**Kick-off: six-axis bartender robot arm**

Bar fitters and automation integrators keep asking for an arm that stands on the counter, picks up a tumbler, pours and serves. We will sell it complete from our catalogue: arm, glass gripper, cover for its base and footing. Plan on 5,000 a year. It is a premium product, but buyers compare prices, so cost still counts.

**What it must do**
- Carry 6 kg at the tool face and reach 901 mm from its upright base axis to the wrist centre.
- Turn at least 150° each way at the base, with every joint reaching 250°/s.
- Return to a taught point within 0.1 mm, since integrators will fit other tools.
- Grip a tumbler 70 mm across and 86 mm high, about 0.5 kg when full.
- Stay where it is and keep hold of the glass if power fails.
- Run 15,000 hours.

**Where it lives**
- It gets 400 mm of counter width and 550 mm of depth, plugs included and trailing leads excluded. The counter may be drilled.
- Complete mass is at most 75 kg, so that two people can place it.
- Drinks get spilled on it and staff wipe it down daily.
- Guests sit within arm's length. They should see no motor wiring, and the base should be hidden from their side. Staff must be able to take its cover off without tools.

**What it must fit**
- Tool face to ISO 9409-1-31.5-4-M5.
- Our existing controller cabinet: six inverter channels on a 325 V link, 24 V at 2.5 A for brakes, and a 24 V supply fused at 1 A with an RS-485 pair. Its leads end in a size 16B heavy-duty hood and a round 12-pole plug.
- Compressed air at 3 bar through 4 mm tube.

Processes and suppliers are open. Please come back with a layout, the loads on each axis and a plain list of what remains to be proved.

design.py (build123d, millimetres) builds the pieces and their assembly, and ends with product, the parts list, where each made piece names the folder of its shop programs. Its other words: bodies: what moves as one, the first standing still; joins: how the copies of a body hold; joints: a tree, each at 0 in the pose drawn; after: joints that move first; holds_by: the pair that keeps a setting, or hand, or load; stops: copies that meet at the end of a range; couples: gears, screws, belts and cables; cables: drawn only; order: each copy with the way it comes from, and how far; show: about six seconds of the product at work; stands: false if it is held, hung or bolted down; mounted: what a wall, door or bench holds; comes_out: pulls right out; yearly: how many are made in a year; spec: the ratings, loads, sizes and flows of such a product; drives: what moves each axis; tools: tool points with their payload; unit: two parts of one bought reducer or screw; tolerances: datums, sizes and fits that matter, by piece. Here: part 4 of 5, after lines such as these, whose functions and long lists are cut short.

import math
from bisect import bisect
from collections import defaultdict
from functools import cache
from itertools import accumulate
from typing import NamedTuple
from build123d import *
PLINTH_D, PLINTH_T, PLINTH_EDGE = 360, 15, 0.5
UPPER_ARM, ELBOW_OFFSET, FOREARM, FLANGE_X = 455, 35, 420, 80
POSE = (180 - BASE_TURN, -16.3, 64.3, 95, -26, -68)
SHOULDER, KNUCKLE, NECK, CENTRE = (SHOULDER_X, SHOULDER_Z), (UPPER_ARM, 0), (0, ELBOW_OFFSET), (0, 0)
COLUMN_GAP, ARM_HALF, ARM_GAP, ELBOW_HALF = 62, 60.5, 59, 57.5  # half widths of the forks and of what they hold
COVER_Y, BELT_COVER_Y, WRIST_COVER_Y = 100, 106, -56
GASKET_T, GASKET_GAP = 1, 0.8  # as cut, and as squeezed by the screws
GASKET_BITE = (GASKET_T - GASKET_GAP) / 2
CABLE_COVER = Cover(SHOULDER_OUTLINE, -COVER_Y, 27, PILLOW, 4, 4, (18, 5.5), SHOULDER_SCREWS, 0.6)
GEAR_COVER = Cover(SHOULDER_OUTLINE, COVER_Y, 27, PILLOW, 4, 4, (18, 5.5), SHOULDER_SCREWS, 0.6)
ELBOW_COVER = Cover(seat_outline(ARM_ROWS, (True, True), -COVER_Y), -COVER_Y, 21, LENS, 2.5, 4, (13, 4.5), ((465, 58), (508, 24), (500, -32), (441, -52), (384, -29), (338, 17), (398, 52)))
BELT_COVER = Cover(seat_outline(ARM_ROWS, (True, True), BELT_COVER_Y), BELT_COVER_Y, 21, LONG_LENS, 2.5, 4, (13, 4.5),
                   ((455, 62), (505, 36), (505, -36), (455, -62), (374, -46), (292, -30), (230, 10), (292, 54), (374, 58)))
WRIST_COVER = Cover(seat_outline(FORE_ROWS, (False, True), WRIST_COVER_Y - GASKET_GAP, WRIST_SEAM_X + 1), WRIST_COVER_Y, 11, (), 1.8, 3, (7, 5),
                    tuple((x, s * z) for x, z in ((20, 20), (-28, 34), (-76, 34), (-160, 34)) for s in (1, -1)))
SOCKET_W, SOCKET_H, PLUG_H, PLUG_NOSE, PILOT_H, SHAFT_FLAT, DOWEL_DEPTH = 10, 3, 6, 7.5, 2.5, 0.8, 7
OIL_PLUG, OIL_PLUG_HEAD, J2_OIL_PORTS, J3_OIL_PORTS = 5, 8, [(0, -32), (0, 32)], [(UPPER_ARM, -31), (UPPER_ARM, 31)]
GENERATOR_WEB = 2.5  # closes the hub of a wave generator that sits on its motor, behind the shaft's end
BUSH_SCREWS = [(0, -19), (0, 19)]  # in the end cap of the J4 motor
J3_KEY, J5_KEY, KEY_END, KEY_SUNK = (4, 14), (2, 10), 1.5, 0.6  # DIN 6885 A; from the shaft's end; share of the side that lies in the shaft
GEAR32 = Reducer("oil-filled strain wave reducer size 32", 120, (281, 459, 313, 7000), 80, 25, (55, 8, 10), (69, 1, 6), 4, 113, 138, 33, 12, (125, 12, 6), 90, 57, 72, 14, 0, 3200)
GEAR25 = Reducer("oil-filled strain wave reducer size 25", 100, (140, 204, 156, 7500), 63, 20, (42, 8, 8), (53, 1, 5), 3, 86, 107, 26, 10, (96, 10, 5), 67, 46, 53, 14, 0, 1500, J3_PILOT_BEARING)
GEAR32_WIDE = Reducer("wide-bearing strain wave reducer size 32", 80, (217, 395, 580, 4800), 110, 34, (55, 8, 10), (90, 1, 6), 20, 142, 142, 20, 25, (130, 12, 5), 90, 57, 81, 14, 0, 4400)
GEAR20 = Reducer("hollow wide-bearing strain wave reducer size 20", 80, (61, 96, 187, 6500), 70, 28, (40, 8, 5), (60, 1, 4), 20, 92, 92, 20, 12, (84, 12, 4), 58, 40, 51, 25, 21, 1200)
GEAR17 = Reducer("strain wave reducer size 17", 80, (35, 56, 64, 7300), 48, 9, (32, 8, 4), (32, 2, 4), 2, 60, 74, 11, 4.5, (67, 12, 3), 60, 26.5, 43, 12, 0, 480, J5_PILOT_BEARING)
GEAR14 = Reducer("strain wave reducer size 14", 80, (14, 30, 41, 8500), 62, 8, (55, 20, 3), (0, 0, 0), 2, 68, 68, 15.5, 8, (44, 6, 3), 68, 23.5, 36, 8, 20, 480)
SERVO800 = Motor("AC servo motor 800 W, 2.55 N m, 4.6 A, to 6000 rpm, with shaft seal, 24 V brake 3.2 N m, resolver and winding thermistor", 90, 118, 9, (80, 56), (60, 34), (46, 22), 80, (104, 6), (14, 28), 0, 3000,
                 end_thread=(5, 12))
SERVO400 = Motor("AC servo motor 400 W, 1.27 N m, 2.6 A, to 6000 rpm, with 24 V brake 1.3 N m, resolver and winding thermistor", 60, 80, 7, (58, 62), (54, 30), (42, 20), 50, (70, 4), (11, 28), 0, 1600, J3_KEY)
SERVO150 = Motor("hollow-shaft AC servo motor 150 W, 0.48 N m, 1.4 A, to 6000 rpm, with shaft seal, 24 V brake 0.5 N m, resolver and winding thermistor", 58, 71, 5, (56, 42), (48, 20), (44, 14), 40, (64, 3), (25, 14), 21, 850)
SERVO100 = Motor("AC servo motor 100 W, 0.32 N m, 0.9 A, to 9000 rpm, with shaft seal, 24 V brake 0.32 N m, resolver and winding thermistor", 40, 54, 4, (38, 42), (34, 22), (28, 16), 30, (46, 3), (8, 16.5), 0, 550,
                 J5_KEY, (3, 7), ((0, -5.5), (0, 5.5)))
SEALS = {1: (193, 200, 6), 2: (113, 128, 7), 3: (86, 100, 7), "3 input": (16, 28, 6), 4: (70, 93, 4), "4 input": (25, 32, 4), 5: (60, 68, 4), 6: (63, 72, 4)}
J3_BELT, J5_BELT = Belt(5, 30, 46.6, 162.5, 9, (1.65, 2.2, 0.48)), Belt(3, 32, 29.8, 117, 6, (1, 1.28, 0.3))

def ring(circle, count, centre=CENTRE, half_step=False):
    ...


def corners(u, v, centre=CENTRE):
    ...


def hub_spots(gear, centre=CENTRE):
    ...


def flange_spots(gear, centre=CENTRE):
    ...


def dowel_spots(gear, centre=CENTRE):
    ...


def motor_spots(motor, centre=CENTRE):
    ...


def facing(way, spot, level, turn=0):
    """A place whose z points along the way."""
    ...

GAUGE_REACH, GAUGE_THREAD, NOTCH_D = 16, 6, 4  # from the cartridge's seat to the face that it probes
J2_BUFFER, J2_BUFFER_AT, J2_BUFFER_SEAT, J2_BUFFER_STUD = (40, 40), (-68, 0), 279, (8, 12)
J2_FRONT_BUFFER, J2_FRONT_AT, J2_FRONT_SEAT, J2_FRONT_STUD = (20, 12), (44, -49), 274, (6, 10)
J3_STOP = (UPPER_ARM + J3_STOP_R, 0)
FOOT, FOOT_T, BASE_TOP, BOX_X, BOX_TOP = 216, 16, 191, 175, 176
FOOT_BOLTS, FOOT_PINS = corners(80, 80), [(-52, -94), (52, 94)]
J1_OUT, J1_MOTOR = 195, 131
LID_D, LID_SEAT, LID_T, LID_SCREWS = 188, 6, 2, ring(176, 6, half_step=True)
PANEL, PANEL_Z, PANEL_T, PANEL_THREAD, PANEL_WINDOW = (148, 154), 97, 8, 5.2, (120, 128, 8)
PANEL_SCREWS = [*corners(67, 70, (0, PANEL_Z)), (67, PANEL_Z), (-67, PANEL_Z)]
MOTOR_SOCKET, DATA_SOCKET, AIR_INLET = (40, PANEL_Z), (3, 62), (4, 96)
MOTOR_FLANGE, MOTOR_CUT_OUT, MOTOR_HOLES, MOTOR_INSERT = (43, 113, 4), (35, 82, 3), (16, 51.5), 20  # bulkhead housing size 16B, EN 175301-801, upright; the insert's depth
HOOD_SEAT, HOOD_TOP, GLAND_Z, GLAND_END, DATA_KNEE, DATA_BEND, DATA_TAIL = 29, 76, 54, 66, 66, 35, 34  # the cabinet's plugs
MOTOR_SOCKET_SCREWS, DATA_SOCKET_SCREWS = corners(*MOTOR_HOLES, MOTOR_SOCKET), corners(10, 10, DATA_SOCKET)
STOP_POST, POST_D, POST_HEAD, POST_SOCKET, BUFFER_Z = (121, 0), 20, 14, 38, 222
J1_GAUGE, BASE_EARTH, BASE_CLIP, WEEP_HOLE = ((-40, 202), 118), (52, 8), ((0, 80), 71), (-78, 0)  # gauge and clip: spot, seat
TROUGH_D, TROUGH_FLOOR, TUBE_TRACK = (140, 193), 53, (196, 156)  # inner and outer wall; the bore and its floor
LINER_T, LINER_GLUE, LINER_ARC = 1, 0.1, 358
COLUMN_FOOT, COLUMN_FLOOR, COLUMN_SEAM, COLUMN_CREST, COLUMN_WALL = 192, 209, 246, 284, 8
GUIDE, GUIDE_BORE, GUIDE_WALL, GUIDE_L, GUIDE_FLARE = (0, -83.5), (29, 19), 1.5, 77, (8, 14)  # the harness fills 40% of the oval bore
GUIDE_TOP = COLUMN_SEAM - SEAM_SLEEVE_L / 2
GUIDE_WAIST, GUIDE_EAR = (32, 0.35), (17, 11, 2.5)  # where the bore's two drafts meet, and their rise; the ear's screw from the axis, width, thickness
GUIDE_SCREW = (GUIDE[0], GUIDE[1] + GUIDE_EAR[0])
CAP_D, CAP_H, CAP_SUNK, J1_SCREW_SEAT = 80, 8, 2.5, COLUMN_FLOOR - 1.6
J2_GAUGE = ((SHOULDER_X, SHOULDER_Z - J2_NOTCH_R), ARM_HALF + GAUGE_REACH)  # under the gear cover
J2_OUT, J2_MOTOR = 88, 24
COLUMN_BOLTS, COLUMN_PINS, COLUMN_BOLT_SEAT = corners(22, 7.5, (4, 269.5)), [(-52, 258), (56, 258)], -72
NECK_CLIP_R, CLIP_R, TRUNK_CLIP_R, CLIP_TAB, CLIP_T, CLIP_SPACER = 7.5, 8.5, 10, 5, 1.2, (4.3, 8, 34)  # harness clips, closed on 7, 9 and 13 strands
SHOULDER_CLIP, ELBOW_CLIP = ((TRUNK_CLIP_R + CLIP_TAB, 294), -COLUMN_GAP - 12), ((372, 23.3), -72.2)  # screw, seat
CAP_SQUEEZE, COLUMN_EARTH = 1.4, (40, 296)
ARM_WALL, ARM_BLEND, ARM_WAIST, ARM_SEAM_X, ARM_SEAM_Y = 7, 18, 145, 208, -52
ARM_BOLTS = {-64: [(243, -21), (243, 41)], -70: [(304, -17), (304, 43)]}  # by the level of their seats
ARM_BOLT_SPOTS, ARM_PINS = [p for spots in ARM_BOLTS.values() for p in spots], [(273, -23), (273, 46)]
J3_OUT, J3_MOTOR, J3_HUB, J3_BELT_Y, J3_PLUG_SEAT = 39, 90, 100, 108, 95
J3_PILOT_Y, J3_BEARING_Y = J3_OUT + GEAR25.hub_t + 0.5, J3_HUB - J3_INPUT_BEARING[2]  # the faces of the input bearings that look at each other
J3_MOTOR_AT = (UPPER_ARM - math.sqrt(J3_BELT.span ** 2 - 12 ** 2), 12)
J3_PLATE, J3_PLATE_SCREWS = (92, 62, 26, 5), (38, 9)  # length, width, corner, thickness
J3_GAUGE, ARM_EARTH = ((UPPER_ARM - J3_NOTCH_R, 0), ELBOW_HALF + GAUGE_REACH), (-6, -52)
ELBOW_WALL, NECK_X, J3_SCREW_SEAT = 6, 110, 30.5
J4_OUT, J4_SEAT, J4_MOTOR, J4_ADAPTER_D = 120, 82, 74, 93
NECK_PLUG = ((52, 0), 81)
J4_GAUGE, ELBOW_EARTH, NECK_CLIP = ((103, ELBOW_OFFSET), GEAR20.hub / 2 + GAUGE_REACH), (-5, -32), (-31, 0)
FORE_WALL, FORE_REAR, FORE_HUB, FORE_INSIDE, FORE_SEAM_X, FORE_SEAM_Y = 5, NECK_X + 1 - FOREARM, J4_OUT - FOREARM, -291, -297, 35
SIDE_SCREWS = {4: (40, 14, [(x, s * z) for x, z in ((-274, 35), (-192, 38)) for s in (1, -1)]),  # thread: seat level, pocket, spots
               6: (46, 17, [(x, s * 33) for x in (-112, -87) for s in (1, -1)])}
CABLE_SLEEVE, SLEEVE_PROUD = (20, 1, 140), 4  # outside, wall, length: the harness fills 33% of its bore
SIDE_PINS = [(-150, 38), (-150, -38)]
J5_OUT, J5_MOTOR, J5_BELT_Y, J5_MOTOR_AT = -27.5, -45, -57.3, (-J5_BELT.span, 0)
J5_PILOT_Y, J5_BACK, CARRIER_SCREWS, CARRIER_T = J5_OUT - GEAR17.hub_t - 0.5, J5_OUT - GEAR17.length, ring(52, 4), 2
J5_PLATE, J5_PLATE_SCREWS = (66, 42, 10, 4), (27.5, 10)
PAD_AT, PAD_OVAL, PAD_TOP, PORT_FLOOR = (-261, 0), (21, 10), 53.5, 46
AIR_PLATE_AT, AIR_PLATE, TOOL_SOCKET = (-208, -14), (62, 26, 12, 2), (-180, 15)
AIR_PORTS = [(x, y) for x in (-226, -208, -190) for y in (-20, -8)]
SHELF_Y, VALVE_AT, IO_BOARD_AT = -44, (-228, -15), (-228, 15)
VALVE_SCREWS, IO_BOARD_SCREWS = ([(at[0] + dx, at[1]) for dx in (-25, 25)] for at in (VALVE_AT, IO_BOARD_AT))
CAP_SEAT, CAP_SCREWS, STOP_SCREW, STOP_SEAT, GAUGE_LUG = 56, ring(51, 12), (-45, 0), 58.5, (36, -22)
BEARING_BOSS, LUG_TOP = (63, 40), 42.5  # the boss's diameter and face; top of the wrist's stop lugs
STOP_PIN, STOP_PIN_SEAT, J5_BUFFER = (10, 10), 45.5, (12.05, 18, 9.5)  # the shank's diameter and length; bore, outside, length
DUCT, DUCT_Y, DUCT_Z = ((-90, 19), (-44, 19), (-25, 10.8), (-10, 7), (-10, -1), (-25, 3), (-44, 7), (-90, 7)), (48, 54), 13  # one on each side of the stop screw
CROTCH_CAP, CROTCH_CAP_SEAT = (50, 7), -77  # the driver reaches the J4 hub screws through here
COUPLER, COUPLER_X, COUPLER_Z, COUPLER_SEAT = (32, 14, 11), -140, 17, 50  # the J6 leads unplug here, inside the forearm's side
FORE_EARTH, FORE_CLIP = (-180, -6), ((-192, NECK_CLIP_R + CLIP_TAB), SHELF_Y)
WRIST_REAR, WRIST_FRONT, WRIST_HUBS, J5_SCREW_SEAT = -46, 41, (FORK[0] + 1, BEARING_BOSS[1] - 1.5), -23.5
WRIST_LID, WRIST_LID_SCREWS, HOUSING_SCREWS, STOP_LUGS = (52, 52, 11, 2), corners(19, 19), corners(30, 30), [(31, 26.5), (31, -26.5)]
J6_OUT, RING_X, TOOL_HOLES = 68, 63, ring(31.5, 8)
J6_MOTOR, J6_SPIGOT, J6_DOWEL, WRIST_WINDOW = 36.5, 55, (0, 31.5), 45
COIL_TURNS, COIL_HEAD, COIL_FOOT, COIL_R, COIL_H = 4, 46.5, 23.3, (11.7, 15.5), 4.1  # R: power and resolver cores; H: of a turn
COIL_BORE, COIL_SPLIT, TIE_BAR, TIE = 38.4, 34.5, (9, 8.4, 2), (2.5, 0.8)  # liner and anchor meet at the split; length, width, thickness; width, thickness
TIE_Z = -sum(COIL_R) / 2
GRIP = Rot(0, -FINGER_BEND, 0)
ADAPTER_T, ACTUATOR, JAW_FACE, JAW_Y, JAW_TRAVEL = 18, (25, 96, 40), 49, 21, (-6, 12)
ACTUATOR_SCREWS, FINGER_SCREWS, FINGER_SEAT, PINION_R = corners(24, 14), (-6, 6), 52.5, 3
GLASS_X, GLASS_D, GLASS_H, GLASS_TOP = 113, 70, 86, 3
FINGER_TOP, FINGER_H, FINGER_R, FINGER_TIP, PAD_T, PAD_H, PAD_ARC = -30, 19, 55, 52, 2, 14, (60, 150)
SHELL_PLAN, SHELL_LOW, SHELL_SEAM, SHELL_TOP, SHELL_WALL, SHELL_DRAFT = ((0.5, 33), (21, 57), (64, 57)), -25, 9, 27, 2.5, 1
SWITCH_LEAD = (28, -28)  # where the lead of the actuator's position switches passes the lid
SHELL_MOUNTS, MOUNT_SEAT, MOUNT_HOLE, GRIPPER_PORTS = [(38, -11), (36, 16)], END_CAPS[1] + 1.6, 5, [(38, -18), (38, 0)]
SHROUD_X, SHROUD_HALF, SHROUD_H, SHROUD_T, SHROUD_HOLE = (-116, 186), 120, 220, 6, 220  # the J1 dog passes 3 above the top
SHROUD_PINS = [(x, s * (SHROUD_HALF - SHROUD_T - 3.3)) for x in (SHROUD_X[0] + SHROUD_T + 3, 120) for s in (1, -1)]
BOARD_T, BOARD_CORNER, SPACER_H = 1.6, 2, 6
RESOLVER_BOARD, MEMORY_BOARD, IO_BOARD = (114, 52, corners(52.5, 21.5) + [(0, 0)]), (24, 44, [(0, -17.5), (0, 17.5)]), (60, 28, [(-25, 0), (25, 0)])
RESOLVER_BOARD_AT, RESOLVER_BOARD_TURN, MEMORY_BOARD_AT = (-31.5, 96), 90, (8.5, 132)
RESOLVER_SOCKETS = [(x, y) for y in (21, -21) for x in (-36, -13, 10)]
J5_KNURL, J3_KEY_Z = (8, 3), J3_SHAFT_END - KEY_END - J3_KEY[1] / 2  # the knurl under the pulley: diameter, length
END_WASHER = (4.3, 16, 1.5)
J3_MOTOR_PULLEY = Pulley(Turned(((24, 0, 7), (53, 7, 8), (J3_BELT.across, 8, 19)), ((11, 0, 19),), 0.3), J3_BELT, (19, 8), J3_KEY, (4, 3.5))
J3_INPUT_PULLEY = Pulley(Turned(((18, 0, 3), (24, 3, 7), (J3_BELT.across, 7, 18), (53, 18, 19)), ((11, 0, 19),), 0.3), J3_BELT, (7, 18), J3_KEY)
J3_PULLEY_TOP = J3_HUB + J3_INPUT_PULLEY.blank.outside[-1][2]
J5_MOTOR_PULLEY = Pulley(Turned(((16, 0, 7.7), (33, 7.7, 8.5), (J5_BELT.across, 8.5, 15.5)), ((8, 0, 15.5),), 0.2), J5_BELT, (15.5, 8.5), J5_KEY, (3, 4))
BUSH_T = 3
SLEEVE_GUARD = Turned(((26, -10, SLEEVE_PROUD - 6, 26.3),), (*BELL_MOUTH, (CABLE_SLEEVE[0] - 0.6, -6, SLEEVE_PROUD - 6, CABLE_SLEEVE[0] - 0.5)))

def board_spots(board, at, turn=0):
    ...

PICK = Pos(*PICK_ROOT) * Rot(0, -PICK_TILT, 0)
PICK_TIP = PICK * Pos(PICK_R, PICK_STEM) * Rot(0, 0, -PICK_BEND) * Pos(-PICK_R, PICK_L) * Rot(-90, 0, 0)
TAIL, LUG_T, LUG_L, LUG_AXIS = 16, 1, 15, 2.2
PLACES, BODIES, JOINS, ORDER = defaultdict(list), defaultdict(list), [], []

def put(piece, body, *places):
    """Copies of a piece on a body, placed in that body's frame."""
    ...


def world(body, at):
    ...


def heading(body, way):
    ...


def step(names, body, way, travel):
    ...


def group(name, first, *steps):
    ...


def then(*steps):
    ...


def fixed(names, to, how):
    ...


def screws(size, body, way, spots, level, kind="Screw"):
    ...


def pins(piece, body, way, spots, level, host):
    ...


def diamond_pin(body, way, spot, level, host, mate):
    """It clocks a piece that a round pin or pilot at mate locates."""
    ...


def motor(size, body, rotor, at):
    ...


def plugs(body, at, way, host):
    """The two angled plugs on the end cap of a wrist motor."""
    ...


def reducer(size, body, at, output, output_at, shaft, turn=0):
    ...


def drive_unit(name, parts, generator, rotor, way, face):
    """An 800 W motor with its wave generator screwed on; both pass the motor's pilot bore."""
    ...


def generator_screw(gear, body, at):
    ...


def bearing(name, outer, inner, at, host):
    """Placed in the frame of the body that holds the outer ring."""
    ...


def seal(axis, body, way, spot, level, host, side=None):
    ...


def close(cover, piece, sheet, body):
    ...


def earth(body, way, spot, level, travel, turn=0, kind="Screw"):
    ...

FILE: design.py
def clip(piece, body, way, spot, level, turn, *path, spacer=0):
    """A P-clip on its seat, or on a spacer; path: the moves by which it would come out."""
    up = 1 if way[0] == "+" else -1
    return [*(step(put("Clip spacer", body, facing(way, spot, level)), body, way, 100) if spacer else []),
            {"put": put(piece, body, facing(way, spot, level + up * spacer, turn)), "path": [heading(body, move) for move in path]},
            *screws(f"M4x{spacer + 6}", body, way, [spot], level + up * (spacer + CLIP_T))]


def gauge(body, way, spot, seat):
    return step(put("Gauge cartridge", body, facing(way, spot, seat)), body, way, 60)


def board_steps(piece, board, body, way, at, level, turn=0):
    spots, up = board_spots(board, at, turn), 1 if way[0] == "+" else -1
    return (step(put("Board spacer", body, *(facing(way, p, level) for p in spots)), body, way, 100) + step(put(piece, body, facing(way, at, level + up * SPACER_H, turn)), body, way, 100)
            + screws("M3x12", body, way, spots, level + up * (SPACER_H + BOARD_T)))


def key(size, body, spot, y, d, shaft):
    """On the -X side of a shaft along Y."""
    name = put("Key {0}x{0}x{1}".format(*size), body, facing("-X", (y, spot[1]), spot[0] - d / 2 + KEY_SUNK * size[0]))
    return step(fixed(name, shaft, "glue"), body, "-X", 8)


def pulley_steps(piece, pulley, servo, rotor, body, way, spot, flange, level):
    """A motor's pulley is keyed; the set screw holds it at its level."""
    m, z = pulley.set_screw
    length, up = 2 * m - 2, 1 if way[0] == "+" else -1
    screw = put(f"Set screw M{m}x{length}", body, facing("+X", (level + up * z, spot[1]), spot[0] + servo.shaft[0] / 2 - SHAFT_FLAT + length))
    return (key(servo.key, body, spot, flange + up * servo.key_z, servo.shaft[0], [rotor])
            + step(put(piece, body, facing(way, spot, level, 180)), body, way, 40) + step(screw, body, "+X", 60))


# Base with the J1 drive and the connector plate
plinth, base = put("Plinth", "base", Pos(0, 0, -PLINTH_T)), put("Base", "base")
PANEL_IN, PANEL_OUT = BOX_X + GASKET_GAP, BOX_X + GASKET_GAP + PANEL_T
interface = group(
    "connector plate", put("Connector plate", "base", facing("+X", (0, PANEL_Z), PANEL_IN)),
    step(put("Data connector", "base", facing("+X", DATA_SOCKET, PANEL_OUT)), "base", "+X", 30), screws("M3x6", "base", "+X", DATA_SOCKET_SCREWS, PANEL_OUT + 2.5),
    step(put("Motor connector", "base", facing("+X", MOTOR_SOCKET, PANEL_OUT)), "base", "+X", 30), screws("M4x10", "base", "+X", MOTOR_SOCKET_SCREWS, PANEL_OUT + 4),
    step(put("Bulkhead fitting", "base", facing("+X", AIR_INLET, PANEL_OUT)), "base", "+X", 30),
    board_steps("Resolver board", RESOLVER_BOARD, "base", "-X", RESOLVER_BOARD_AT, PANEL_IN, RESOLVER_BOARD_TURN), board_steps("Memory board", MEMORY_BOARD, "base", "-X", MEMORY_BOARD_AT, PANEL_IN))
j1_face = facing("+Z", CENTRE, J1_OUT)
j1_spline, j1_hub, j1_generator = reducer("Wide size 32", "base", j1_face, "column", j1_face, "J1 rotor", 180)
j1_motor = drive_unit("J1 motor", motor("800 W", "base", "J1 rotor", facing("+Z", CENTRE, J1_MOTOR, 180)), j1_generator, "J1 rotor", "+Z", J1_MOTOR)
base_unit = group(
    "base unit", base, earth("base", "-Z", BASE_EARTH, J1_MOTOR, 150),
    *(step(fixed(put(piece, "base", facing("+Z", CENTRE, TROUGH_FLOOR, turn)), base, "glue"), "base", "+Z", 160)
      for piece, turn in (("Trough floor liner", 0), ("Inner trough liner", 180 - LINER_ARC / 2), ("Outer trough liner", 180 - LINER_ARC / 2))),
    step(j1_motor, "base", "-Z", 180), screws("M6x20", "base", "-Z", motor_spots(SERVO800), J1_MOTOR - SERVO800.flange_t),
    step([j1_spline, j1_hub], "base", "+Z", 80), screws("M5x35", "base", "+Z", flange_spots(GEAR32_WIDE), J1_OUT - GEAR32_WIDE.flange_at),
    clip("Trunk clip", "base", "+X", *BASE_CLIP, 90, (130, 0, 0)),
    seal(1, "base", "+Z", CENTRE, BASE_TOP - 4, base),
    step(put("Connector gasket", "base", facing("+X", (0, PANEL_Z), BOX_X - GASKET_BITE)), "base", "+X", 30), step(interface, "base", "+X", 40), screws("M4x16", "base", "+X", PANEL_SCREWS, PANEL_OUT),
    step(put("Base lid gasket", "base", facing("-Z", CENTRE, LID_SEAT + GASKET_BITE)), "base", "-Z", 20), step(put("Base lid", "base", facing("-Z", CENTRE, LID_SEAT - GASKET_GAP)), "base", "-Z", 20),
    screws("M4x10", "base", "-Z", LID_SCREWS, LID_SEAT - GASKET_GAP - LID_T, "Button screw"), gauge("base", "+X", *J1_GAUGE))
then([{"put": plinth}], pins("Pin 6x12", "base", "+Z", FOOT_PINS[:1] + SHROUD_PINS, -6, plinth), diamond_pin("base", "+Z", FOOT_PINS[1], 0, plinth, FOOT_PINS[0]),
     step(base_unit, "base", "+Z", 40), screws("M10x30", "base", "+Z", FOOT_BOLTS, FOOT_T))

# Column
column = put("Column", "column")
column_unit = group("column unit", column, step(put("Guide tube", "column", facing("-Z", GUIDE, GUIDE_TOP)), "column", "-Z", 70),
                    screws("M4x10", "column", "-Z", [GUIDE_SCREW], COLUMN_FOOT - GUIDE_EAR[2], "Button screw"),
                    seal(2, "column", "-Y", SHOULDER, COLUMN_GAP + SEALS[2][2], column),
                    diamond_pin("column", "-Z", *dowel_spots(GEAR32_WIDE), J1_OUT, column, CENTRE), diamond_pin("column", "-Y", *dowel_spots(GEAR32, SHOULDER), J2_OUT, column, SHOULDER),
                    step(put("J2 front buffer", "column", facing("+Z", J2_FRONT_AT, J2_FRONT_SEAT)), "column", "+Z", 30),
                    step(put("J2 stop buffer", "column", facing("+Z", J2_BUFFER_AT, J2_BUFFER_SEAT)), "column", "+Z", 30))
post = fixed(put("Stop post", "base", facing("+Z", STOP_POST, BOX_TOP)), base, "press")
then(step(post, "base", "+Z", 60), step(fixed(put("Stop buffer", "base", facing("+Z", STOP_POST, BUFFER_Z)), post, "glue"), "base", "+Z", 40),
     step(column_unit, "column", "+Z", 80), screws("M10x30", "column", "+Z", hub_spots(GEAR32_WIDE), J1_SCREW_SEAT),
     step(fixed(put("Column cap", "column", facing("+Z", CENTRE, COLUMN_CREST - CAP_SUNK - CAP_H) * Rot(180, 0, 0)), column, "press"), "column", "+Z", 30))

# Upper arm with the J2 and J3 drives
j3_motor = group(
    "J3 motor", put("J3 motor plate", "upper arm", facing("+Y", J3_MOTOR_AT, J3_MOTOR)),
    step(motor("400 W", "upper arm", "J3 rotor", facing("+Y", J3_MOTOR_AT, J3_MOTOR)), "upper arm", "-Y", 50),
    screws("M4x12", "upper arm", "-Y", motor_spots(SERVO400, J3_MOTOR_AT), J3_MOTOR - SERVO400.flange_t),
    pulley_steps("J3 motor pulley", J3_MOTOR_PULLEY, SERVO400, "400 W rotor-1", "J3 rotor", "+Y", J3_MOTOR_AT, J3_MOTOR, J3_BELT_Y - 9))
arm, j3_shaft = put("Upper arm", "upper arm"), put("J3 input shaft", "J3 input", facing("+Y", KNUCKLE, J3_BEARING_Y, 180))
j3_spline, j3_hub, j3_generator = reducer("Size 25", "upper arm", facing("-Y", KNUCKLE, J3_OUT), "elbow", facing("-Y", CENTRE, J3_OUT), "J3 input", 180)
j3_gear = group("J3 reducer", [j3_spline, j3_hub], step(bearing("61901", "elbow", "J3 input", facing("-Y", CENTRE, J3_PILOT_Y), [j3_hub]), "elbow", "+Y", 40))
j3_input = group("J3 input unit", j3_shaft, step([j3_generator], "upper arm", "-Y", 40), generator_screw(GEAR25, "J3 input", facing("-Y", KNUCKLE, J3_OUT, 180)))
j2_spline, j2_hub, j2_generator = reducer("Size 32", "upper arm", facing("+Y", CENTRE, J2_OUT), "column", facing("+Y", SHOULDER, J2_OUT), "J2 rotor")
j2_motor = drive_unit("J2 motor", motor("800 W", "upper arm", "J2 rotor", facing("+Y", CENTRE, J2_MOTOR)), j2_generator, "J2 rotor", "+Y", J2_MOTOR)
arm_unit = group(
    "upper arm unit", arm, earth("upper arm", "-Y", ARM_EARTH, J2_MOTOR, 100, -90),
    step(j2_motor, "upper arm", "-Y", 140), screws("M6x20", "upper arm", "-Y", motor_spots(SERVO800), J2_MOTOR - SERVO800.flange_t),
    step([j2_spline, j2_hub], "upper arm", "+Y", 60),
    screws("M6x25", "upper arm", "+Y", flange_spots(GEAR32), J2_OUT - GEAR32.flange_at),
    step(bearing("61824", "upper arm", "column", facing("+Y", CENTRE, -ARM_HALF), arm), "upper arm", "-Y", 60),
    step(bearing("6001", "upper arm", "J3 input", facing("+Y", KNUCKLE, J3_BEARING_Y), arm), "upper arm", "-Y", 60),
    seal("3 input", "upper arm", "+Y", KNUCKLE, J3_BEARING_Y - SEALS["3 input"][2] - 0.4, arm, "-Y"), step(j3_input, "upper arm", "-Y", 80),
    key(J3_KEY, "J3 input", KNUCKLE, J3_BEARING_Y + J3_KEY_Z, J3_INPUT_PULLEY.blank.inside[0][0], j3_shaft),
    step(put("J3 input pulley", "J3 input", facing("+Y", KNUCKLE, J3_HUB, 180)), "upper arm", "+Y", 40),
    step(put("End washer", "J3 input", facing("+Y", KNUCKLE, J3_PULLEY_TOP)), "upper arm", "+Y", 20), screws("M4x10", "J3 input", "+Y", [KNUCKLE], J3_PULLEY_TOP + END_WASHER[2], "Button screw"),
    step(j3_gear, "upper arm", "-Y", 60),
    screws("M5x20", "upper arm", "-Y", flange_spots(GEAR25, KNUCKLE), J3_OUT + GEAR25.flange_at),
    step(put("Oil plug", "upper arm", *(facing("+Y", p, J3_PLUG_SEAT) for p in J3_OIL_PORTS)), "upper arm", "+Y", 40),
    step(j3_motor, "upper arm", "+Y", 150), screws("M5x12", "upper arm", "+Y", corners(*J3_PLATE_SCREWS, J3_MOTOR_AT), J3_MOTOR + J3_PLATE[3]),
    [{"put": put("J3 belt", "upper arm", facing("+Y", KNUCKLE, J3_BELT_Y, math.degrees(math.asin(J3_MOTOR_AT[1] / J3_BELT.span)))),
      "in_place": "wound"}])  # the closed belt is slipped on, and the motor drawn back in its slots
column_cheek = put("Column cheek", "column")
cheek_unit = group("column cheek unit", column_cheek, step(fixed(put("Shoulder trunnion", "column", facing("+Y", SHOULDER, -COLUMN_GAP)), column_cheek, "press"), "column", "+Y", 30))

then(pins("Pin 6x12", "column", "-Y", COLUMN_PINS[:1], -COLUMN_GAP + 6, column), diamond_pin("column", "-Y", COLUMN_PINS[1], -COLUMN_GAP, column, COLUMN_PINS[0]),
     [{"put": arm_unit, "path": [heading("column", (0, -32, 0)), heading("column", (0, 0, 220))]}], screws("M10x30", "column", "+Y", hub_spots(GEAR32, SHOULDER), COVER_Y),
     step(put("Oil plug", "column", *(facing("+Y", SHOULDER, J2_OUT) * Pos(*p) for p in J2_OIL_PORTS)), "column", "+Y", 30), gauge("column", "+Y", *J2_GAUGE),
     step(cheek_unit, "column", "-Y", 80),
     [{"put": fixed(put("Seam sleeve", "column", facing("+Z", GUIDE, GUIDE_TOP)), column, "press"), "path": [heading("column", (0, 0, 17)), heading("column", (0, -45, 0))]}],
     screws("M8x25", "column", "-Y", COLUMN_BOLTS, COLUMN_BOLT_SEAT))

# Elbow housing with the J4 drive
elbow, arm_cheek = put("Elbow housing", "elbow"), put("Arm cheek", "upper arm")
elbow_unit = group("elbow unit", elbow, seal(3, "elbow", "+Y", CENTRE, ELBOW_HALF - SEALS[3][2], elbow), pins("Pin 5x12", "elbow", "+Y", dowel_spots(GEAR25), J3_OUT - 6, elbow),
                   earth("elbow", "-Y", ELBOW_EARTH, J3_SCREW_SEAT, 100, -90),
                   clip("Neck clip", "elbow", "-Y", NECK_CLIP, J3_SCREW_SEAT, 0, (30, 0, 0), (0, -80, 0), spacer=CLIP_SPACER[2]),
                   step(bearing("61814", "elbow", "upper arm", facing("+Y", CENTRE, -ELBOW_HALF), elbow), "elbow", "-Y", 30))
cheek_unit = group("arm cheek unit", arm_cheek, step(fixed(put("Elbow trunnion", "upper arm", facing("+Y", KNUCKLE, -ARM_GAP)), arm_cheek, "press"), "upper arm", "+Y", 30),
                   pins("Pin 10x24", "upper arm", "+Y", [J3_STOP], -ARM_GAP - 15.5, arm_cheek),
                   step(fixed(put("J3 stop buffer", "upper arm", facing("+Y", J3_STOP, -ARM_GAP - 1)), ["Pin 10x24-1"], "press"), "upper arm", "+Y", 20))
j4_spline, j4_hub, j4_generator = reducer("Size 20", "elbow", facing("+X", NECK, J4_OUT), "forearm", facing("+X", CENTRE, FORE_HUB), "J4 rotor", 90)
j4_drive = group(
    "J4 drive", put("J4 adapter", "elbow", facing("+X", NECK, J4_MOTOR)),
    step(motor("150 W", "elbow", "J4 rotor", facing("+X", NECK, J4_MOTOR, 90)), "elbow", "-X", 40), screws("M3x12", "elbow", "-X", motor_spots(SERVO150, NECK), J4_MOTOR - SERVO150.flange_t),
    step(fixed([j4_generator], ["150 W rotor-1"], "press"), "elbow", "+X", 30),
    step(put("Sleeve bush", "elbow", facing("+X", NECK, J4_MOTOR - SERVO150.length, 90)), "elbow", "-X", 20),
    screws("M3x8", "elbow", "-X", [(y, ELBOW_OFFSET) for _, y in BUSH_SCREWS], J4_MOTOR - SERVO150.length - BUSH_T, "Button screw"))
j4_gear = group("J4 reducer", [j4_spline, j4_hub], seal("4 input", "forearm", "+X", CENTRE, FORE_HUB - GEAR20.hub_t, [j4_hub], "-X"))
then([{"put": elbow_unit, "path": [heading("upper arm", (0, -24, 0)), heading("upper arm", (200, 0, 0))]}], screws("M8x20", "elbow", "-Y", hub_spots(GEAR25), J3_SCREW_SEAT),
     gauge("upper arm", "+Y", *J3_GAUGE),
     pins("Pin 6x12", "upper arm", "-Y", ARM_PINS, ARM_SEAM_Y + 7, arm), step(cheek_unit, "upper arm", "-Y", 60),
     *(screws(size, "upper arm", "-Y", spots, level) for size, (level, spots) in zip(("M8x25", "M8x30"), ARM_BOLTS.items())),
     step(j4_drive, "elbow", "+X", 130), step(j4_gear, "elbow", "+X", 50), screws("M4x25", "elbow", "+X", flange_spots(GEAR20, NECK), J4_OUT - GEAR20.flange_at),
     seal(4, "elbow", "+X", NECK, NECK_X - SEALS[4][2], elbow), gauge("elbow", "+Y", *J4_GAUGE),
     screws("M5x8", "elbow", "+Z", NECK_PLUG[:1], NECK_PLUG[1], "Button screw"))

# Forearm with the valves and the J5 drive
forearm = put("Forearm", "forearm")
forearm_unit = group("forearm unit", forearm, pins("Pin 4x10", "forearm", "-X", dowel_spots(GEAR20), FORE_HUB + 5, forearm),
                     step(fixed(put("Cable sleeve", "forearm", facing("-X", CENTRE, FORE_INSIDE + SLEEVE_PROUD)), forearm, "glue"), "forearm", "-X", 40),
                     step(fixed(put("Sleeve guard", "forearm", facing("-X", CENTRE, FORE_INSIDE + SLEEVE_GUARD.outside[0][2])), ["Cable sleeve-1"], "press"), "forearm", "+X", 250))
J5_SERVO, J6_SERVO = facing("-Y", J5_MOTOR_AT, J5_MOTOR), facing("+X", CENTRE, J6_MOTOR, 180)
j5_motor = group(
    "J5 motor", put("J5 motor plate", "forearm", facing("-Y", J5_MOTOR_AT, J5_MOTOR)),
    step(motor("100 W", "forearm", "J5 rotor", J5_SERVO), "forearm", "+Y", 30),
    screws("M3x8", "forearm", "+Y", motor_spots(SERVO100, J5_MOTOR_AT), J5_MOTOR + SERVO100.flange_t),
    pulley_steps("J5 motor pulley", J5_MOTOR_PULLEY, SERVO100, "100 W rotor-1", "J5 rotor", "-Y", J5_MOTOR_AT, J5_MOTOR, J5_MOTOR - 3.5))
j5_face, j5_back = facing("+Y", CENTRE, J5_OUT), facing("-Y", CENTRE, J5_BACK)
j5_shaft, j5_carrier = put("J5 input shaft", "J5 input", j5_back), put("J5 bearing carrier", "forearm", j5_back)
j5_spline, j5_hub, j5_generator = reducer("Size 17", "forearm", j5_face, "wrist", j5_face, "J5 input")
j5_input = group("J5 input unit", j5_carrier, step(bearing("61800", "forearm", "J5 input", j5_back, j5_carrier), "forearm", "+Y", 20), step(j5_shaft, "forearm", "+Y", 30),
                 step(fixed(put("J5 input pulley", "J5 input", facing("-Y", CENTRE, J5_BELT_Y + 0.8)), j5_shaft, "press"), "forearm", "-Y", 20),
                 step([j5_generator], "forearm", "+Y", 30), generator_screw(GEAR17, "J5 input", j5_face))
j5_gear = group("J5 reducer", [j5_spline, j5_hub], step(bearing("61700", "wrist", "J5 input", facing("+Y", CENTRE, J5_PILOT_Y), [j5_hub]), "wrist", "-Y", 30))
# Ports, silencer and tool connector go in, and are piped and plugged, while the forearm is still open.
then(step(forearm_unit, "forearm", "+X", 150), screws("M5x20", "forearm", "+X", hub_spots(GEAR20), FORE_INSIDE),
     step(fixed(put("Crotch cap", "forearm", facing("-X", CENTRE, CROTCH_CAP_SEAT)), forearm, "press"), "forearm", "+X", 30),
     earth("forearm", "+Y", FORE_EARTH, SHELF_Y, 110, 180), clip("Neck clip", "forearm", "+Y", *FORE_CLIP, -90, (0, 70, 0), spacer=CLIP_SPACER[2]),
     step(put("Valve block", "forearm", facing("+Y", VALVE_AT, SHELF_Y)), "forearm", "+Y", 110), screws("M3x12", "forearm", "+Y", VALVE_SCREWS, SHELF_Y + 8),
     board_steps("Valve board", IO_BOARD, "forearm", "+Y", IO_BOARD_AT, SHELF_Y),
     step(put("Air plate", "forearm", facing("+Z", AIR_PLATE_AT, PORT_FLOOR)), "forearm", "+Z", 20),
     screws("M5x8", "forearm", "+Z", AIR_PORTS[3:], PORT_FLOOR + AIR_PLATE[3], "Button screw"),
     step(put("Silencer", "forearm", facing("+Z", AIR_PORTS[2], PORT_FLOOR)), "forearm", "+Z", 30),
     step(put("Bulkhead fitting", "forearm", *(facing("+Z", p, PORT_FLOOR) for p in AIR_PORTS[:2])), "forearm", "+Z", 30),
     step(put("Round connector", "forearm", facing("+Z", TOOL_SOCKET, PORT_FLOOR)), "forearm", "+Z", 30), screws("M3x6", "forearm", "+Z", corners(10, 10, TOOL_SOCKET), PORT_FLOOR + 2.5),
     step(j5_gear, "forearm", "+Y", 40), screws("M3x10", "forearm", "+Y", flange_spots(GEAR17), J5_OUT - GEAR17.flange_at),
     step(j5_input, "forearm", "-Y", 40), screws("M3x8", "forearm", "-Y", CARRIER_SCREWS, J5_BACK - CARRIER_T, "Button screw"),
     step(j5_motor, "forearm", "-Y", 110), screws("M3x8", "forearm", "-Y", corners(*J5_PLATE_SCREWS, J5_MOTOR_AT), J5_MOTOR - J5_PLATE[3]),
     plugs("forearm", J5_SERVO, "+Y", "100 W resolver-1"),
     [{"put": put("J5 belt", "forearm", facing("-Y", CENTRE, J5_BELT_Y)), "in_place": "wound"}])  # slipped on and tensioned likewise

# Wrist body, forearm side, J6 drive and tool flange
wrist, side = put("Wrist body", "wrist"), put("Forearm side", "forearm")
wrist_unit = group("wrist unit", wrist, seal(5, "wrist", "-Y", CENTRE, -34.5 + SEALS[5][2], wrist),
                   step(fixed(put("Wrist trunnion", "wrist", facing("+Y", CENTRE, WRIST_HUBS[1])), wrist, "press"), "wrist", "+Y", 20),
                   pins("Pin 4x10", "wrist", "-Y", dowel_spots(GEAR17), J5_SCREW_SEAT, wrist), pins("Pin 3x8", "wrist", "+X", [J6_DOWEL], WRIST_FRONT - 5, wrist))
coil_liner, coil_anchor = fixed(put("Coil liner", "forearm"), side, "press"), fixed(put("Coil anchor", "wrist"), wrist, "press")
stop_pin = put("J5 stop pin", "forearm", facing("+Y", STOP_SCREW, STOP_PIN_SEAT))
side_unit = group("forearm side unit", side, step(bearing("61709", "forearm", "wrist", facing("+Y", CENTRE, BEARING_BOSS[1]), side), "forearm", "-Y", 30),
                  [{"put": fixed(put("Duct grommet", "forearm", facing("+X", (sum(DUCT_Y) / 2, s * DUCT_Z), -84)), side, "glue"), "path": [heading("forearm", (-40, 0, 0)), heading("forearm", (0, -40, 0))]} for s in (1, -1)],
                  *(step(fixed(put(name, "forearm", facing("-Y", (COUPLER_X, s * COUPLER_Z), COUPLER_SEAT)), side, "glue"), "forearm", "-Y", 30) for name, s in (("Signal coupler", 1), ("Lead coupler", -1))),
                  step(coil_liner, "forearm", "+Y", 30), step(stop_pin, "forearm", "-Y", 30), screws("M6x10", "forearm", "+Y", [STOP_SCREW], STOP_SEAT, "Button screw"),
                  step(fixed(put("J5 stop buffer", "forearm", facing("-Y", STOP_SCREW, STOP_PIN_SEAT)), stop_pin, "glue"), "forearm", "-Y", 30))
# The end screw, reached through the hub once the tool flange is off, frees the J6 motor from its wave generator; the reducer's screws then lie open.
j6_housing = put("J6 housing", "wrist", facing("+X", CENTRE, WRIST_FRONT))
j6_drive = group(
    "J6 drive", j6_housing,
    step(reducer("Size 14", "wrist", facing("+X", CENTRE, J6_OUT), "hand", facing("+X", CENTRE, J6_OUT - FLANGE_X), "J6 rotor", 180), "wrist", "+X", 40),
    screws("M3x10", "wrist", "-X", flange_spots(GEAR14), J6_MOTOR + 3.5),
    step(motor("100 W", "wrist", "J6 rotor", J6_SERVO), "wrist", "-X", 30), screws("M3x10", "wrist", "-X", motor_spots(SERVO100), J6_MOTOR - SERVO100.flange_t),
    screws("M3x8", "J6 rotor", "+X", [CENTRE], J6_MOTOR + SERVO100.shaft[1] + GENERATOR_WEB))
seal_ring = fixed(put("Seal ring", "wrist", facing("+X", CENTRE, RING_X, 90)), j6_housing, "press")
ring_unit = group("seal ring unit", seal_ring, seal(6, "wrist", "-X", CENTRE, RING_X + 8, seal_ring))
flange = put("Tool flange", "hand", facing("+X", CENTRE, J6_OUT - FLANGE_X))
flange_unit = group("tool flange unit", flange, pins("Pin 5x12", "hand", "+X", TOOL_HOLES[:1], -6, flange))
then(step(wrist_unit, "wrist", "+Y", 100), screws("M4x10", "wrist", "+Y", hub_spots(GEAR17), J5_SCREW_SEAT),
     earth("wrist", "+Y", CENTRE, J5_SCREW_SEAT, 100, 45, "Button screw"), step(coil_anchor, "wrist", "+Y", 40),
     pins("Pin 4x10", "forearm", "+Y", SIDE_PINS, FORE_SEAM_Y - 6, forearm), step(side_unit, "forearm", "+Y", 40),
     *(screws(size, "forearm", "+Y", spots, level) for size, (level, _, spots) in zip(("M4x12", "M6x20"), SIDE_SCREWS.values())),
     gauge("forearm", "+Y", GAUGE_LUG, LUG_TOP + GAUGE_REACH),
     [{"put": fixed(put("Cable tie", body, Pos(0, y, TIE_Z)), bar, "tie"), "in_place": "tied"}
      for body, y, bar in (("wrist", COIL_FOOT - TIE_BAR[2] / 2, coil_anchor), ("forearm", COIL_HEAD + TIE_BAR[2] / 2, coil_liner))],
     step(j6_drive, "wrist", "+X", 100), screws("M4x12", "wrist", "+X", HOUSING_SCREWS, WRIST_FRONT + 5),
     step(flange_unit, "hand", "+X", 20), screws("M3x8", "hand", "+X", hub_spots(GEAR14), J6_OUT + 3 - FLANGE_X),
     step(ring_unit, "wrist", "+X", 30))
# Both sockets of the J6 motor stand out of the wrist's rear window, where fingers reach them with J5 tilted.
OUT_OF_FORK = [heading("wrist", (-7, 0, 0)), heading("wrist", (0, 0, -80))]
then(plugs("wrist", J6_SERVO, "-X", "100 W resolver-2"),
     step(put("Pivot cap", "forearm", facing("+Y", CENTRE, CAP_SEAT)), "forearm", "+Y", 20), screws("M3x8", "forearm", "+Y", CAP_SCREWS, CAP_SEAT + 2),
     [{"put": put("Wrist lid gasket", "wrist", facing("-X", CENTRE, WRIST_REAR + GASKET_BITE)), "path": OUT_OF_FORK},
      {"put": put("Wrist lid", "wrist", facing("+X", CENTRE, WRIST_REAR - GASKET_GAP)), "path": OUT_OF_FORK}],
     screws("M3x8", "wrist", "-X", WRIST_LID_SCREWS, WRIST_REAR - GASKET_GAP - WRIST_LID[3], "Button screw"))

# Harness clips and covers
then(clip("Trunk clip", "column", "-Y", *SHOULDER_CLIP, 0, (0, -45, 0)), clip("Harness clip", "upper arm", "-Y", *ELBOW_CLIP, 90, (0, -45, 0)), earth("column", "-Y", COLUMN_EARTH, SHOULDER_CLIP[1], 45))
close(CABLE_COVER, "Shoulder cable cover", "Shoulder gasket", "column")
close(GEAR_COVER, "Shoulder gear cover", "Shoulder gasket", "column")
close(ELBOW_COVER, "Elbow cover", "Elbow gasket", "upper arm")
close(BELT_COVER, "Elbow belt cover", "Elbow belt gasket", "upper arm")
close(WRIST_COVER, "Wrist belt cover", "Wrist belt gasket", "forearm")

# Gripper
adapter, lid, pick = put("Gripper adapter", "hand", facing("+X", CENTRE, 0)), put("Gripper lid", "hand"), put("Pick", "hand", PICK)
then(step(adapter, "hand", "+X", 20), screws("M5x16", "hand", "+X", TOOL_HOLES[1::2], 8),
     step(put("Gripper actuator", "hand") + put("Gripper pinion", "pinion", facing("+X", CENTRE, ADAPTER_T))
          + put("Gripper jaw", "left finger", Pos(0, JAW_Y, 0)) + put("Gripper jaw", "right finger", Pos(0, -JAW_Y, 0) * Rot(180, 0, 0)), "hand", "+X", 20),
     screws("M4x25", "hand", "+X", ACTUATOR_SCREWS, ADAPTER_T + 17), step(put("Air fitting", "hand", *(facing("+Z", p, ACTUATOR[2] / 2) for p in GRIPPER_PORTS)), "hand", "+Z", 20))
for name, s, turn in (("left finger", 1, PAD_ARC[0]), ("right finger", -1, -PAD_ARC[1])):
    one = put(name.capitalize(), name, GRIP)
    pad = fixed(put("Finger pad", name, GRIP * Pos(GLASS_X, 0, FINGER_TOP - FINGER_H / 2) * Rot(0, 0, turn)), one, "glue")
    then(step(group(name + " unit", one, step(pad, name, (0, -s, 0), 30)), name, "+X", 30), screws("M4x12", name, "+X", [(s * JAW_Y + dy, 0) for dy in FINGER_SCREWS], FINGER_SEAT))
UP_GLASS = tuple((GRIP * Pos(0, 0, 1)).position)
for half, way, mount in zip((put("Gripper housing", "hand"), lid), ("-Z", "+Z"), SHELL_MOUNTS):
    then(step(half, "hand", way, 70), screws("M2.5x6", "hand", "+Y", [mount], MOUNT_SEAT), screws("M2.5x6", "hand", "-Y", [mount], -MOUNT_SEAT))
then(step(fixed(pick, lid, "glue"), "hand", "+Y", 30), step(fixed(put("Bead", "hand", PICK_TIP), pick, "glue"), "hand", tuple(Plane(PICK_TIP).z_dir), 20),
     step(put("Tumbler", "glass", GRIP * Pos(GLASS_X, 0, GLASS_TOP)), "hand", UP_GLASS, 70))

# Shroud: cemented aside, then pushed over the base from the front, between four pins
SIDE_X, SIDE_Z = (sum(SHROUD_X) + SHROUD_T) / 2, (SHROUD_H - SHROUD_T) / 2
front = fixed(put("Shroud front", "base", facing("+X", (0, SIDE_Z), SHROUD_X[0])), plinth, "rests")
top = fixed(put("Shroud top", "base", Pos(0, 0, SHROUD_H - SHROUD_T)), front, "glue")
walls = {way: put("Shroud side", "base", facing(way, (SIDE_X, SIDE_Z), s * (SHROUD_HALF - SHROUD_T))) for way, s in (("+Y", 1), ("-Y", -1))}
JOINS += [[wall[0], other[0], how] for wall in walls.values() for other, how in ((front, "glue"), (top, "glue"), (plinth, "rests"))]
then(step(group("shroud", top, step(front, "base", "-X", 30), *(step(wall, "base", way, 30) for way, wall in walls.items())), "base", "-X", 330))
JOINS += [["Seam sleeve-1", *column_cheek, "press"], ["Bearing 6001 inner ring-1", *j3_shaft, "press"], ["Bearing 61800 inner ring-1", *j5_shaft, "press"]]

# ---------------------------------------------------------------- harness
class Lead(NamedTuple):
    d: float
    finish: str


# No jacketed or braid-screened cable crosses a joint. Each lead is a bunch of loose, finely stranded ETFE robot cores, greased, in a slack open-weave sleeve:
# phases and brake pair twisted, signal pairs each under a served screen. So every core bends and twists by itself.
def servo_lead(core):
    """Six cores lie three across, in a sleeve of 0.3."""
    return Lead(round(3 * core + 2 * 0.3, 1), "orange plastic")


THICK_CORE, CORE, PAIR = Lead(1.4, "orange plastic"), Lead(1.1, "orange plastic"), Lead(1.7, "green plastic")  # 0.5 and 0.25 mm2 for 600 V; 2 x 0.08 mm2
POWER = {axis: servo_lead((THICK_CORE if axis < 4 else CORE).d) for axis in range(1, 7)}
SIGNAL, BUS, AIR, EARTH, JUMPER = Lead(4.5, "green plastic"), Lead(3.5, "grey plastic"), Lead(4, "blue plastic"), Lead(2.5, "#9acd32 plastic"), Lead(2, "grey plastic")
TROUGH, LOOP_LOW, LOOP_R, LOOP_AT, TRUNK_BEND = sum(TROUGH_D) / 4, 64, 39, 250, 17.5  # LOOP_AT: where the J1 loop turns back, in degrees from the rear
LOOP_HIGH = LOOP_LOW + 2 * LOOP_R


def in_trough(angle, z):
    return "base", (TROUGH * math.cos(math.radians(angle)), TROUGH * math.sin(math.radians(angle)), z)


# The bundle's corners, by the link that it has reached. It runs in an anti-chafe sleeve, and a clip in each link takes its pull off the plugs.
# It has a bow of slack in the upper arm for J2, and twists over 0.24 m at J3 and 0.3 m at J4: that shears a core by 0.6%, and takes up 0.5 mm of the slack in the bends.
# The loop round the J1 pedestal rolls at half the column's speed, bent to 28 diameters of its thickest power core. A long upper run lies down on the lower one and glides on it,
# and the lined trough is too narrow for the two to pass each other. The loop's corners are listed on the base
TRUNK = {
    "column": [("base", (130, -42, 68)), ("base", (81, -42, 65)), ("base", (81, 16, 65)), *(in_trough(a, LOOP_LOW) for a in range(30, LOOP_AT, 15)),
               *(in_trough(LOOP_AT + math.degrees(LOOP_R * math.sin(t) / TROUGH), LOOP_LOW + LOOP_R * (1 - math.cos(t))) for t in map(math.radians, range(15, 180, 30))),
               in_trough(LOOP_AT - 12, LOOP_HIGH), in_trough(LOOP_AT - 26, LOOP_HIGH),
               ("column", (*GUIDE, LOOP_HIGH)), ("column", (*GUIDE, 260)), ("column", (0, -84, 284)), ("column", (0, -84, 306))],
    "upper arm": [("column", (20, -104, 366)), ("column", (38, -105, 440)), ("column", (38, -42, 440)), ("upper arm", (48, -18, 43)), ("upper arm", (94, -30, 18)),
                  ("upper arm", (104, 34, 0)), ("upper arm", (152, 34, 6)), ("upper arm", (168, -19, 10)), ("upper arm", (200, -19, 10))],
    "elbow": [("upper arm", (240, -26, 12)), ("upper arm", (282, -63, 12)), ("upper arm", (326, -76.6, 12)), ("upper arm", (344, -76.6, 11)), ("upper arm", (362, -80.7, 9.8)),
              ("upper arm", (384, -80.7, 9.8)), ("upper arm", (455, -100, 0)), ("elbow", (6, -56, -6))],
    "forearm": [("elbow", (-2, -20, -50)), ("elbow", (-43.5, -11, -48)), ("elbow", (-43.5, -11, 9)), ("elbow", (-46, *NECK)), ("elbow", (50, *NECK)),
                ("forearm", (-206, -2.5, 0)), ("forearm", (-186, -2.5, 0))]}
START = dict(zip(TRUNK, accumulate(map(len, TRUNK.values()), initial=0)))
# Each strand's place in the bundle, which is 17.8 across, and the middle of those that go on to the elbow (14.6) and the forearm (12.7)
LAY = {"earth": (0.3, -3.5), "air": (2.6, -1.2), "bus": (1, 2.2)}
POWER_LAY = {2: (1.9, 6.2), 3: (-5.9, 2.7), 4: (6.7, -1.5), 5: (-2.8, -4.3), 6: (0.3, -6.7)}
SIGNAL_LAY = {2: (-2.8, 6.1), 3: (-6.3, -2.1), 4: (5, 2.3), 5: (-2.2, -0.2), 6: (4.2, -5.1)}
MIDDLE = {"column": CENTRE, "upper arm": CENTRE, "elbow": (1.8, -1.6), "forearm": (1.2, -2.4)}


def strand(route, places):
    """The corners (link, place, radius) of a strand that lies beside a route, at one place in the bundle for each corner."""
    ways = [(b[1] - a[1]).normalized() for a, b in zip(route, route[1:])]
    across = ways[0].cross(Vector(0, 0, 1)).normalized()
    axes, out = (across, across.cross(ways[0])), []
    for (body, at, _), (u, v), before, after in zip(route, places, [ways[0], *ways], [*ways, ways[-1]]):
        mitre, off = (before + after).normalized(), axes[0] * u + axes[1] * v
        out.append((body, at + off - before * (off.dot(mitre) / before.dot(mitre)), TRUNK_BEND if 0 < len(out) < len(ways) else 0))
        axes = [axis - mitre * (2 * axis.dot(mitre)) for axis in axes]
    return out


def along_trunk(link, place):
    """The strand that lies at that place in the bundle, as far as a link."""
    links = list(TRUNK)[:list(TRUNK).index(link) + 1]
    return strand([on(body, at)[0] for name in links for body, at in TRUNK[name]], [(place[0] - MIDDLE[name][0], place[1] - MIDDLE[name][1]) for name in links for _ in TRUNK[name]])


def on(body, *points):
    return [(body, Vector(*world(body, at)), 0) for at in points]


def cable(lead, route):
    """A cable through the corners of a route, each rounded to over three diameters."""
    runs = [b[1] - a[1] for a, b in zip(route, route[1:])]
    ways = [run.normalized() for run in runs]
    legs = [0, *(max(max(corner[2], 3.1 * lead.d) * math.tan(math.radians(a.get_angle(b)) / 2), 2) for corner, a, b in zip(route[1:], ways, ways[1:])), 0]
    room = [min((run.length - 0.5) / (a + b or 1), 1) for run, a, b in zip(runs, legs, legs[1:])]
    legs = [leg * min(room[max(k - 1, 0):k + 1]) for k, leg in enumerate(legs)]
    marks = [(route[j][0], route[j][1] + way * (sign * legs[j]), way) for k, way in enumerate(ways) for j, sign in ((k, 1), (k + 1, -1))]
    return {**lead._asdict(), "through": [[body, [round(c, 2) for c in at], [round(c, 4) for c in way]] for body, at, way in marks]}


def from_panel(y, z, depth=SPACER_H + BOARD_T, out=17):
    return on("base", (PANEL_IN - depth, y, z), (PANEL_IN - depth - out, y, z))


def from_socket(at):
    return from_panel(RESOLVER_BOARD_AT[0] - at[1], RESOLVER_BOARD_AT[1] - at[0])


def from_connector(slot):
    return from_panel(MOTOR_SOCKET[0] - 6, MOTOR_SOCKET[1] + 10 * (slot - 4), MOTOR_INSERT - PANEL_T, 25)


def motor_leads(axis, link, power_tail, resolver_tail):
    """From the motor connector to a motor and its brake, and from the resolver board to its resolver."""
    return [cable(POWER[axis], from_connector(axis) + (along_trunk(link, POWER_LAY[axis]) if link else []) + power_tail),
            cable(SIGNAL, from_socket(RESOLVER_SOCKETS[axis - 1]) + (along_trunk(link, SIGNAL_LAY[axis]) if link else []) + resolver_tail)]


def bond(head, first, last, tail):
    """The earth wire from one link's lug to the next, which lies in the bundle between two of its corners."""
    return cable(EARTH, head + along_trunk("forearm", LAY["earth"])[first:last + 1] + tail)

def at_lug(link, side, out=10):
    """The straight run into a lug's barrel, which takes two wires side by side."""
    place = PLACES["Earth lug"][int(next(name for name in BODIES[link] if name.startswith("Earth lug")).rpartition("-")[2]) - 1]
    return [(link, (place * Pos(side * share * EARTH.d / 2, LUG_L + reach, LUG_AXIS)).position, 0) for share, reach in ((1.2, out), (0.3, -2))]


def at_coupler(end, z, reach=14):
    """The straight run at the rear (-1) or front (1) of a lead coupler."""
    return on("forearm", *((COUPLER_X + end * (COUPLER[0] / 2 + out), COUPLER_SEAT - COUPLER[2] / 2, z) for out in (0, reach)[::end]))


def at_plug(body, servo_at, k, out):
    """The straight run into the power (0) or resolver (1) plug of a wrist motor."""
    x, y = SERVO100.rear_sockets[k]
    return on(body, *(tuple((servo_at * Pos(x - SOCKET_W / 2 - reach, y, -SERVO100.length - SOCKET_H - PLUG_H / 2)).position) for reach in (out, 0)))


def across_j5(side, radius, turn_in):
    """From a coupler through its duct to the liner's tie, then round J5 to the anchor's tie. The sleeve ends at the first tie. J5 winds the coil by a twelfth each way,
    so that it bends no core or pair under 7.5 diameters and stays clear of the liner."""
    duct_y, corner, sweep = sum(DUCT_Y) / 2, radius / math.cos(math.pi / 8), 360 * COIL_TURNS + POSE[4]
    route = at_coupler(1, side * COUPLER_Z) + on("forearm", (-94, duct_y, side * DUCT_Z), (-46, duct_y, side * DUCT_Z), (-22, duct_y, side * 6), turn_in)
    for k in range(-2, 8 * COIL_TURNS):
        share = (k + 0.5) / (8 * COIL_TURNS)
        body, angle = ("forearm", math.radians(sweep * share)) if share < 0.5 else ("wrist", math.radians(sweep * share - POSE[4]))
        route += on(body, (-corner * math.sin(angle), COIL_HEAD + (COIL_FOOT - COIL_HEAD) * share, -corner * math.cos(angle)))
    return route


def cores(lead, route, places):
    return [cable(lead, strand(route, [place] * len(route))) for place in places]


J6_POWER = across_j5(-1, COIL_R[0], (7, 49, 1.6)) + on("wrist", (-5, 23, -11.7))
J6_SIGNAL = across_j5(1, COIL_R[1], (9.5, 49, 5.6)) + on("wrist", (-4, 23, -15.5), (-14, 19, -15.5), (-31, 15, -11.5), (-40, 17.5, -6.5))
HOSE_COIL_R = 9.5
HOSE_LINES = ([("forearm", (-216, -18, 78)), ("forearm", (-160, -25, 72)), ("forearm", (-60, -6, 68)), ("forearm", (20, 14, 70)), ("hand", (22, -18, 54))],
              [("forearm", (-212, -2, 92)), ("forearm", (-160, -4, 84)), ("forearm", (-60, 15, 72)), ("forearm", (20, 36, 66)), ("hand", (20, 4, 54))])


def helix(guide, radius, turns=15):
    """Coils round a curved line over the wrist."""
    line, through = Edge.make_spline([world(body, at) for body, at in guide]), []
    for k in range(4 * turns + 1):
        t, angle = k / (4 * turns), k * math.pi / 2
        way = line.tangent_at(t)
        across = way.cross(Vector(*heading("forearm", "+Z"))).normalized()
        out = across * math.cos(angle) + across.cross(way) * math.sin(angle)
        run = (out.cross(way) * (2 * math.pi * radius) + way * (line.length / turns)).normalized()
        through.append(["forearm" if t < 0.72 else "wrist" if t < 0.95 else "hand", [round(c, 2) for c in line.position_at(t) + out * radius], [round(c, 4) for c in run]])
    return through


def mark(body, at, way):
    return [body, world(body, at), heading(body, way)]


def coil(port, guide, fitting):
    """A coiled hose from a forearm port to a fitting of the gripper."""
    return {"d": 4, "finish": "#dfe3e4 plastic", "through": [mark("forearm", (*port, PORT_FLOOR + 15), "+Z"), *helix(guide, HOSE_COIL_R), mark("hand", (*fitting, ACTUATOR[2] / 2 + 15), "-Z")]}


def switch_lead():
    """From the tool connector it is coiled along the inside of the first hose, and stretches with it."""
    start = [mark("forearm", (*TOOL_SOCKET, PORT_FLOOR + 34), "+Z"), mark("forearm", (-198, 4, 97), (-0.8, -0.6, 0))]
    return {"d": 2, "finish": "#b8bcbe plastic", "through": [*start, *helix(HOSE_LINES[0], HOSE_COIL_R - 3), *(mark("hand", (*SWITCH_LEAD, z), "-Z") for z in (SHELL_TOP + 3, ACTUATOR[2] / 2))]}


def to_cabinet(lead, plug, way, low):
    """From a plug at the base's rear down to the counter."""
    floor = lead.d / 2 + 0.5 - PLINTH_T
    return {**lead._asdict(), "through": [mark("base", plug, way), *(mark("base", (x, plug[1], floor), "+X") for x in (low, 400))]}


DATA_WAY = Vector(1, 0, 0).rotate(Axis.Y, DATA_BEND)
# Rails, all from the cabinet, which is left out. Its two-channel stop circuit cuts the inverters and the brake supply, so that the brakes close.
#   Six inverters on a 325 V link, through the motor connector (16 A contacts). Orange leads: three phases, earth and the brake pair; the earthed castings screen them.
#     Cores of 0.5 mm2 for J1, J2 (4.6 A, 14 A peak) and J3 (2.6 A, 8 A); of 0.25 mm2 for J4 (1.4 A, 4 A), J5 and J6 (0.9 A, 3 A).
#     Each inverter trips on overcurrent and on its motor's winding thermistor.
#   Earth: 1.5 mm2 from the motor connector, looped through a toothed lug on bare metal in each link; across J5 two cores of 0.25 mm2. 0.06 ohm to the wrist.
#   24 V, 2.5 A from the cabinet's brake output, through the same connector and leads to the six brakes.
#   24 V, fused at 1 A, and the data bus, through the round connector to the resolver board, and on by the grey lead to the valve board.
#     The resolver board is alone on its RS-485 pair to the cabinet, and passes the valve commands on by a second pair. Both are biased, terminated at each end and clamped against surges.
#     Bus and resolver plugs have a screen pin, which the boards' screws and brass spacers bond to the castings.
#     Resolver board: 5 V of its own; green leads of four screened pairs to the six resolvers and winding sensors; a short lead to the memory board.
#     Valve board: three outputs of 24 V, 50 mA to the valve block; 24 V, fused at 0.3 A, and two inputs to the tool connector, and on by a lead
#     that is coiled with a hose, to the gripper's position switches.
#   Air, 3 bar: blue tube from the inlet to the valve block, two tubes to the forearm's ports, two coiled hoses to the gripper;
#     a third tube leads the exhaust to the silencer. Without current the valve rests with the fingers shut. The other two valves are spares, plugged.
# The J6 tails go through the ducts with their crimp contacts bare, and these then snap into the couplers' housings.
CABLES = [
    *motor_leads(1, None, on("base", (128, 24, 34), (62, 0, 32), (51, 0, 58), (33, 0, 58)), on("base", (100, -24, 31), (44, 0, 30), (26, 0, 30))),
    *motor_leads(2, "column", on("column", (22, -82, 340), (34, -91.5, 372), (30, -91.5, 424)) + on("upper arm", (-50.5, -91.5, 6), (-50.5, -49, 0), (-33, -49, 0)),
                 on("column", (-8, -90, 350), (8, -100, 395), (6, -100, 448)) + on("upper arm", (-36, -80, 42), (-42, -77, 0), (-26, -77, 0))),
    *motor_leads(3, "upper arm", on("upper arm", (234, 13, 0), (248, 13, 12), (263, 13, 12)), on("upper arm", (224, -24, -5), (252, -12, 12), (269, -12, 12))),
    *motor_leads(4, "elbow", on("elbow", (2, -34, -2), (22, 0, -20), (22, 0, 7)), on("elbow", (-16, -42, -14), (-14, -20, -10), (5, 0, -12), (5, 0, 10))),
    *motor_leads(5, "forearm", on("forearm", (-156, -2.5, -3)) + at_plug("forearm", J5_SERVO, 0, 28), on("forearm", (-156, -2.5, 3)) + at_plug("forearm", J5_SERVO, 1, 28)),
    *motor_leads(6, "forearm", on("forearm", (-170, -1, -3)) + at_coupler(-1, -COUPLER_Z - 2), on("forearm", (-170, -1, 3)) + at_coupler(-1, COUPLER_Z)),
    *cores(CORE, J6_POWER + on("wrist", (-16, 21, -8), (-32, 19, 3), (-40, 18, 5.5)) + at_plug("wrist", J6_SERVO, 0, 13), ring(2 * CORE.d, 6)),
    *cores(PAIR, J6_SIGNAL + at_plug("wrist", J6_SERVO, 1, 13), corners(PAIR.d / 2, PAIR.d / 2)),
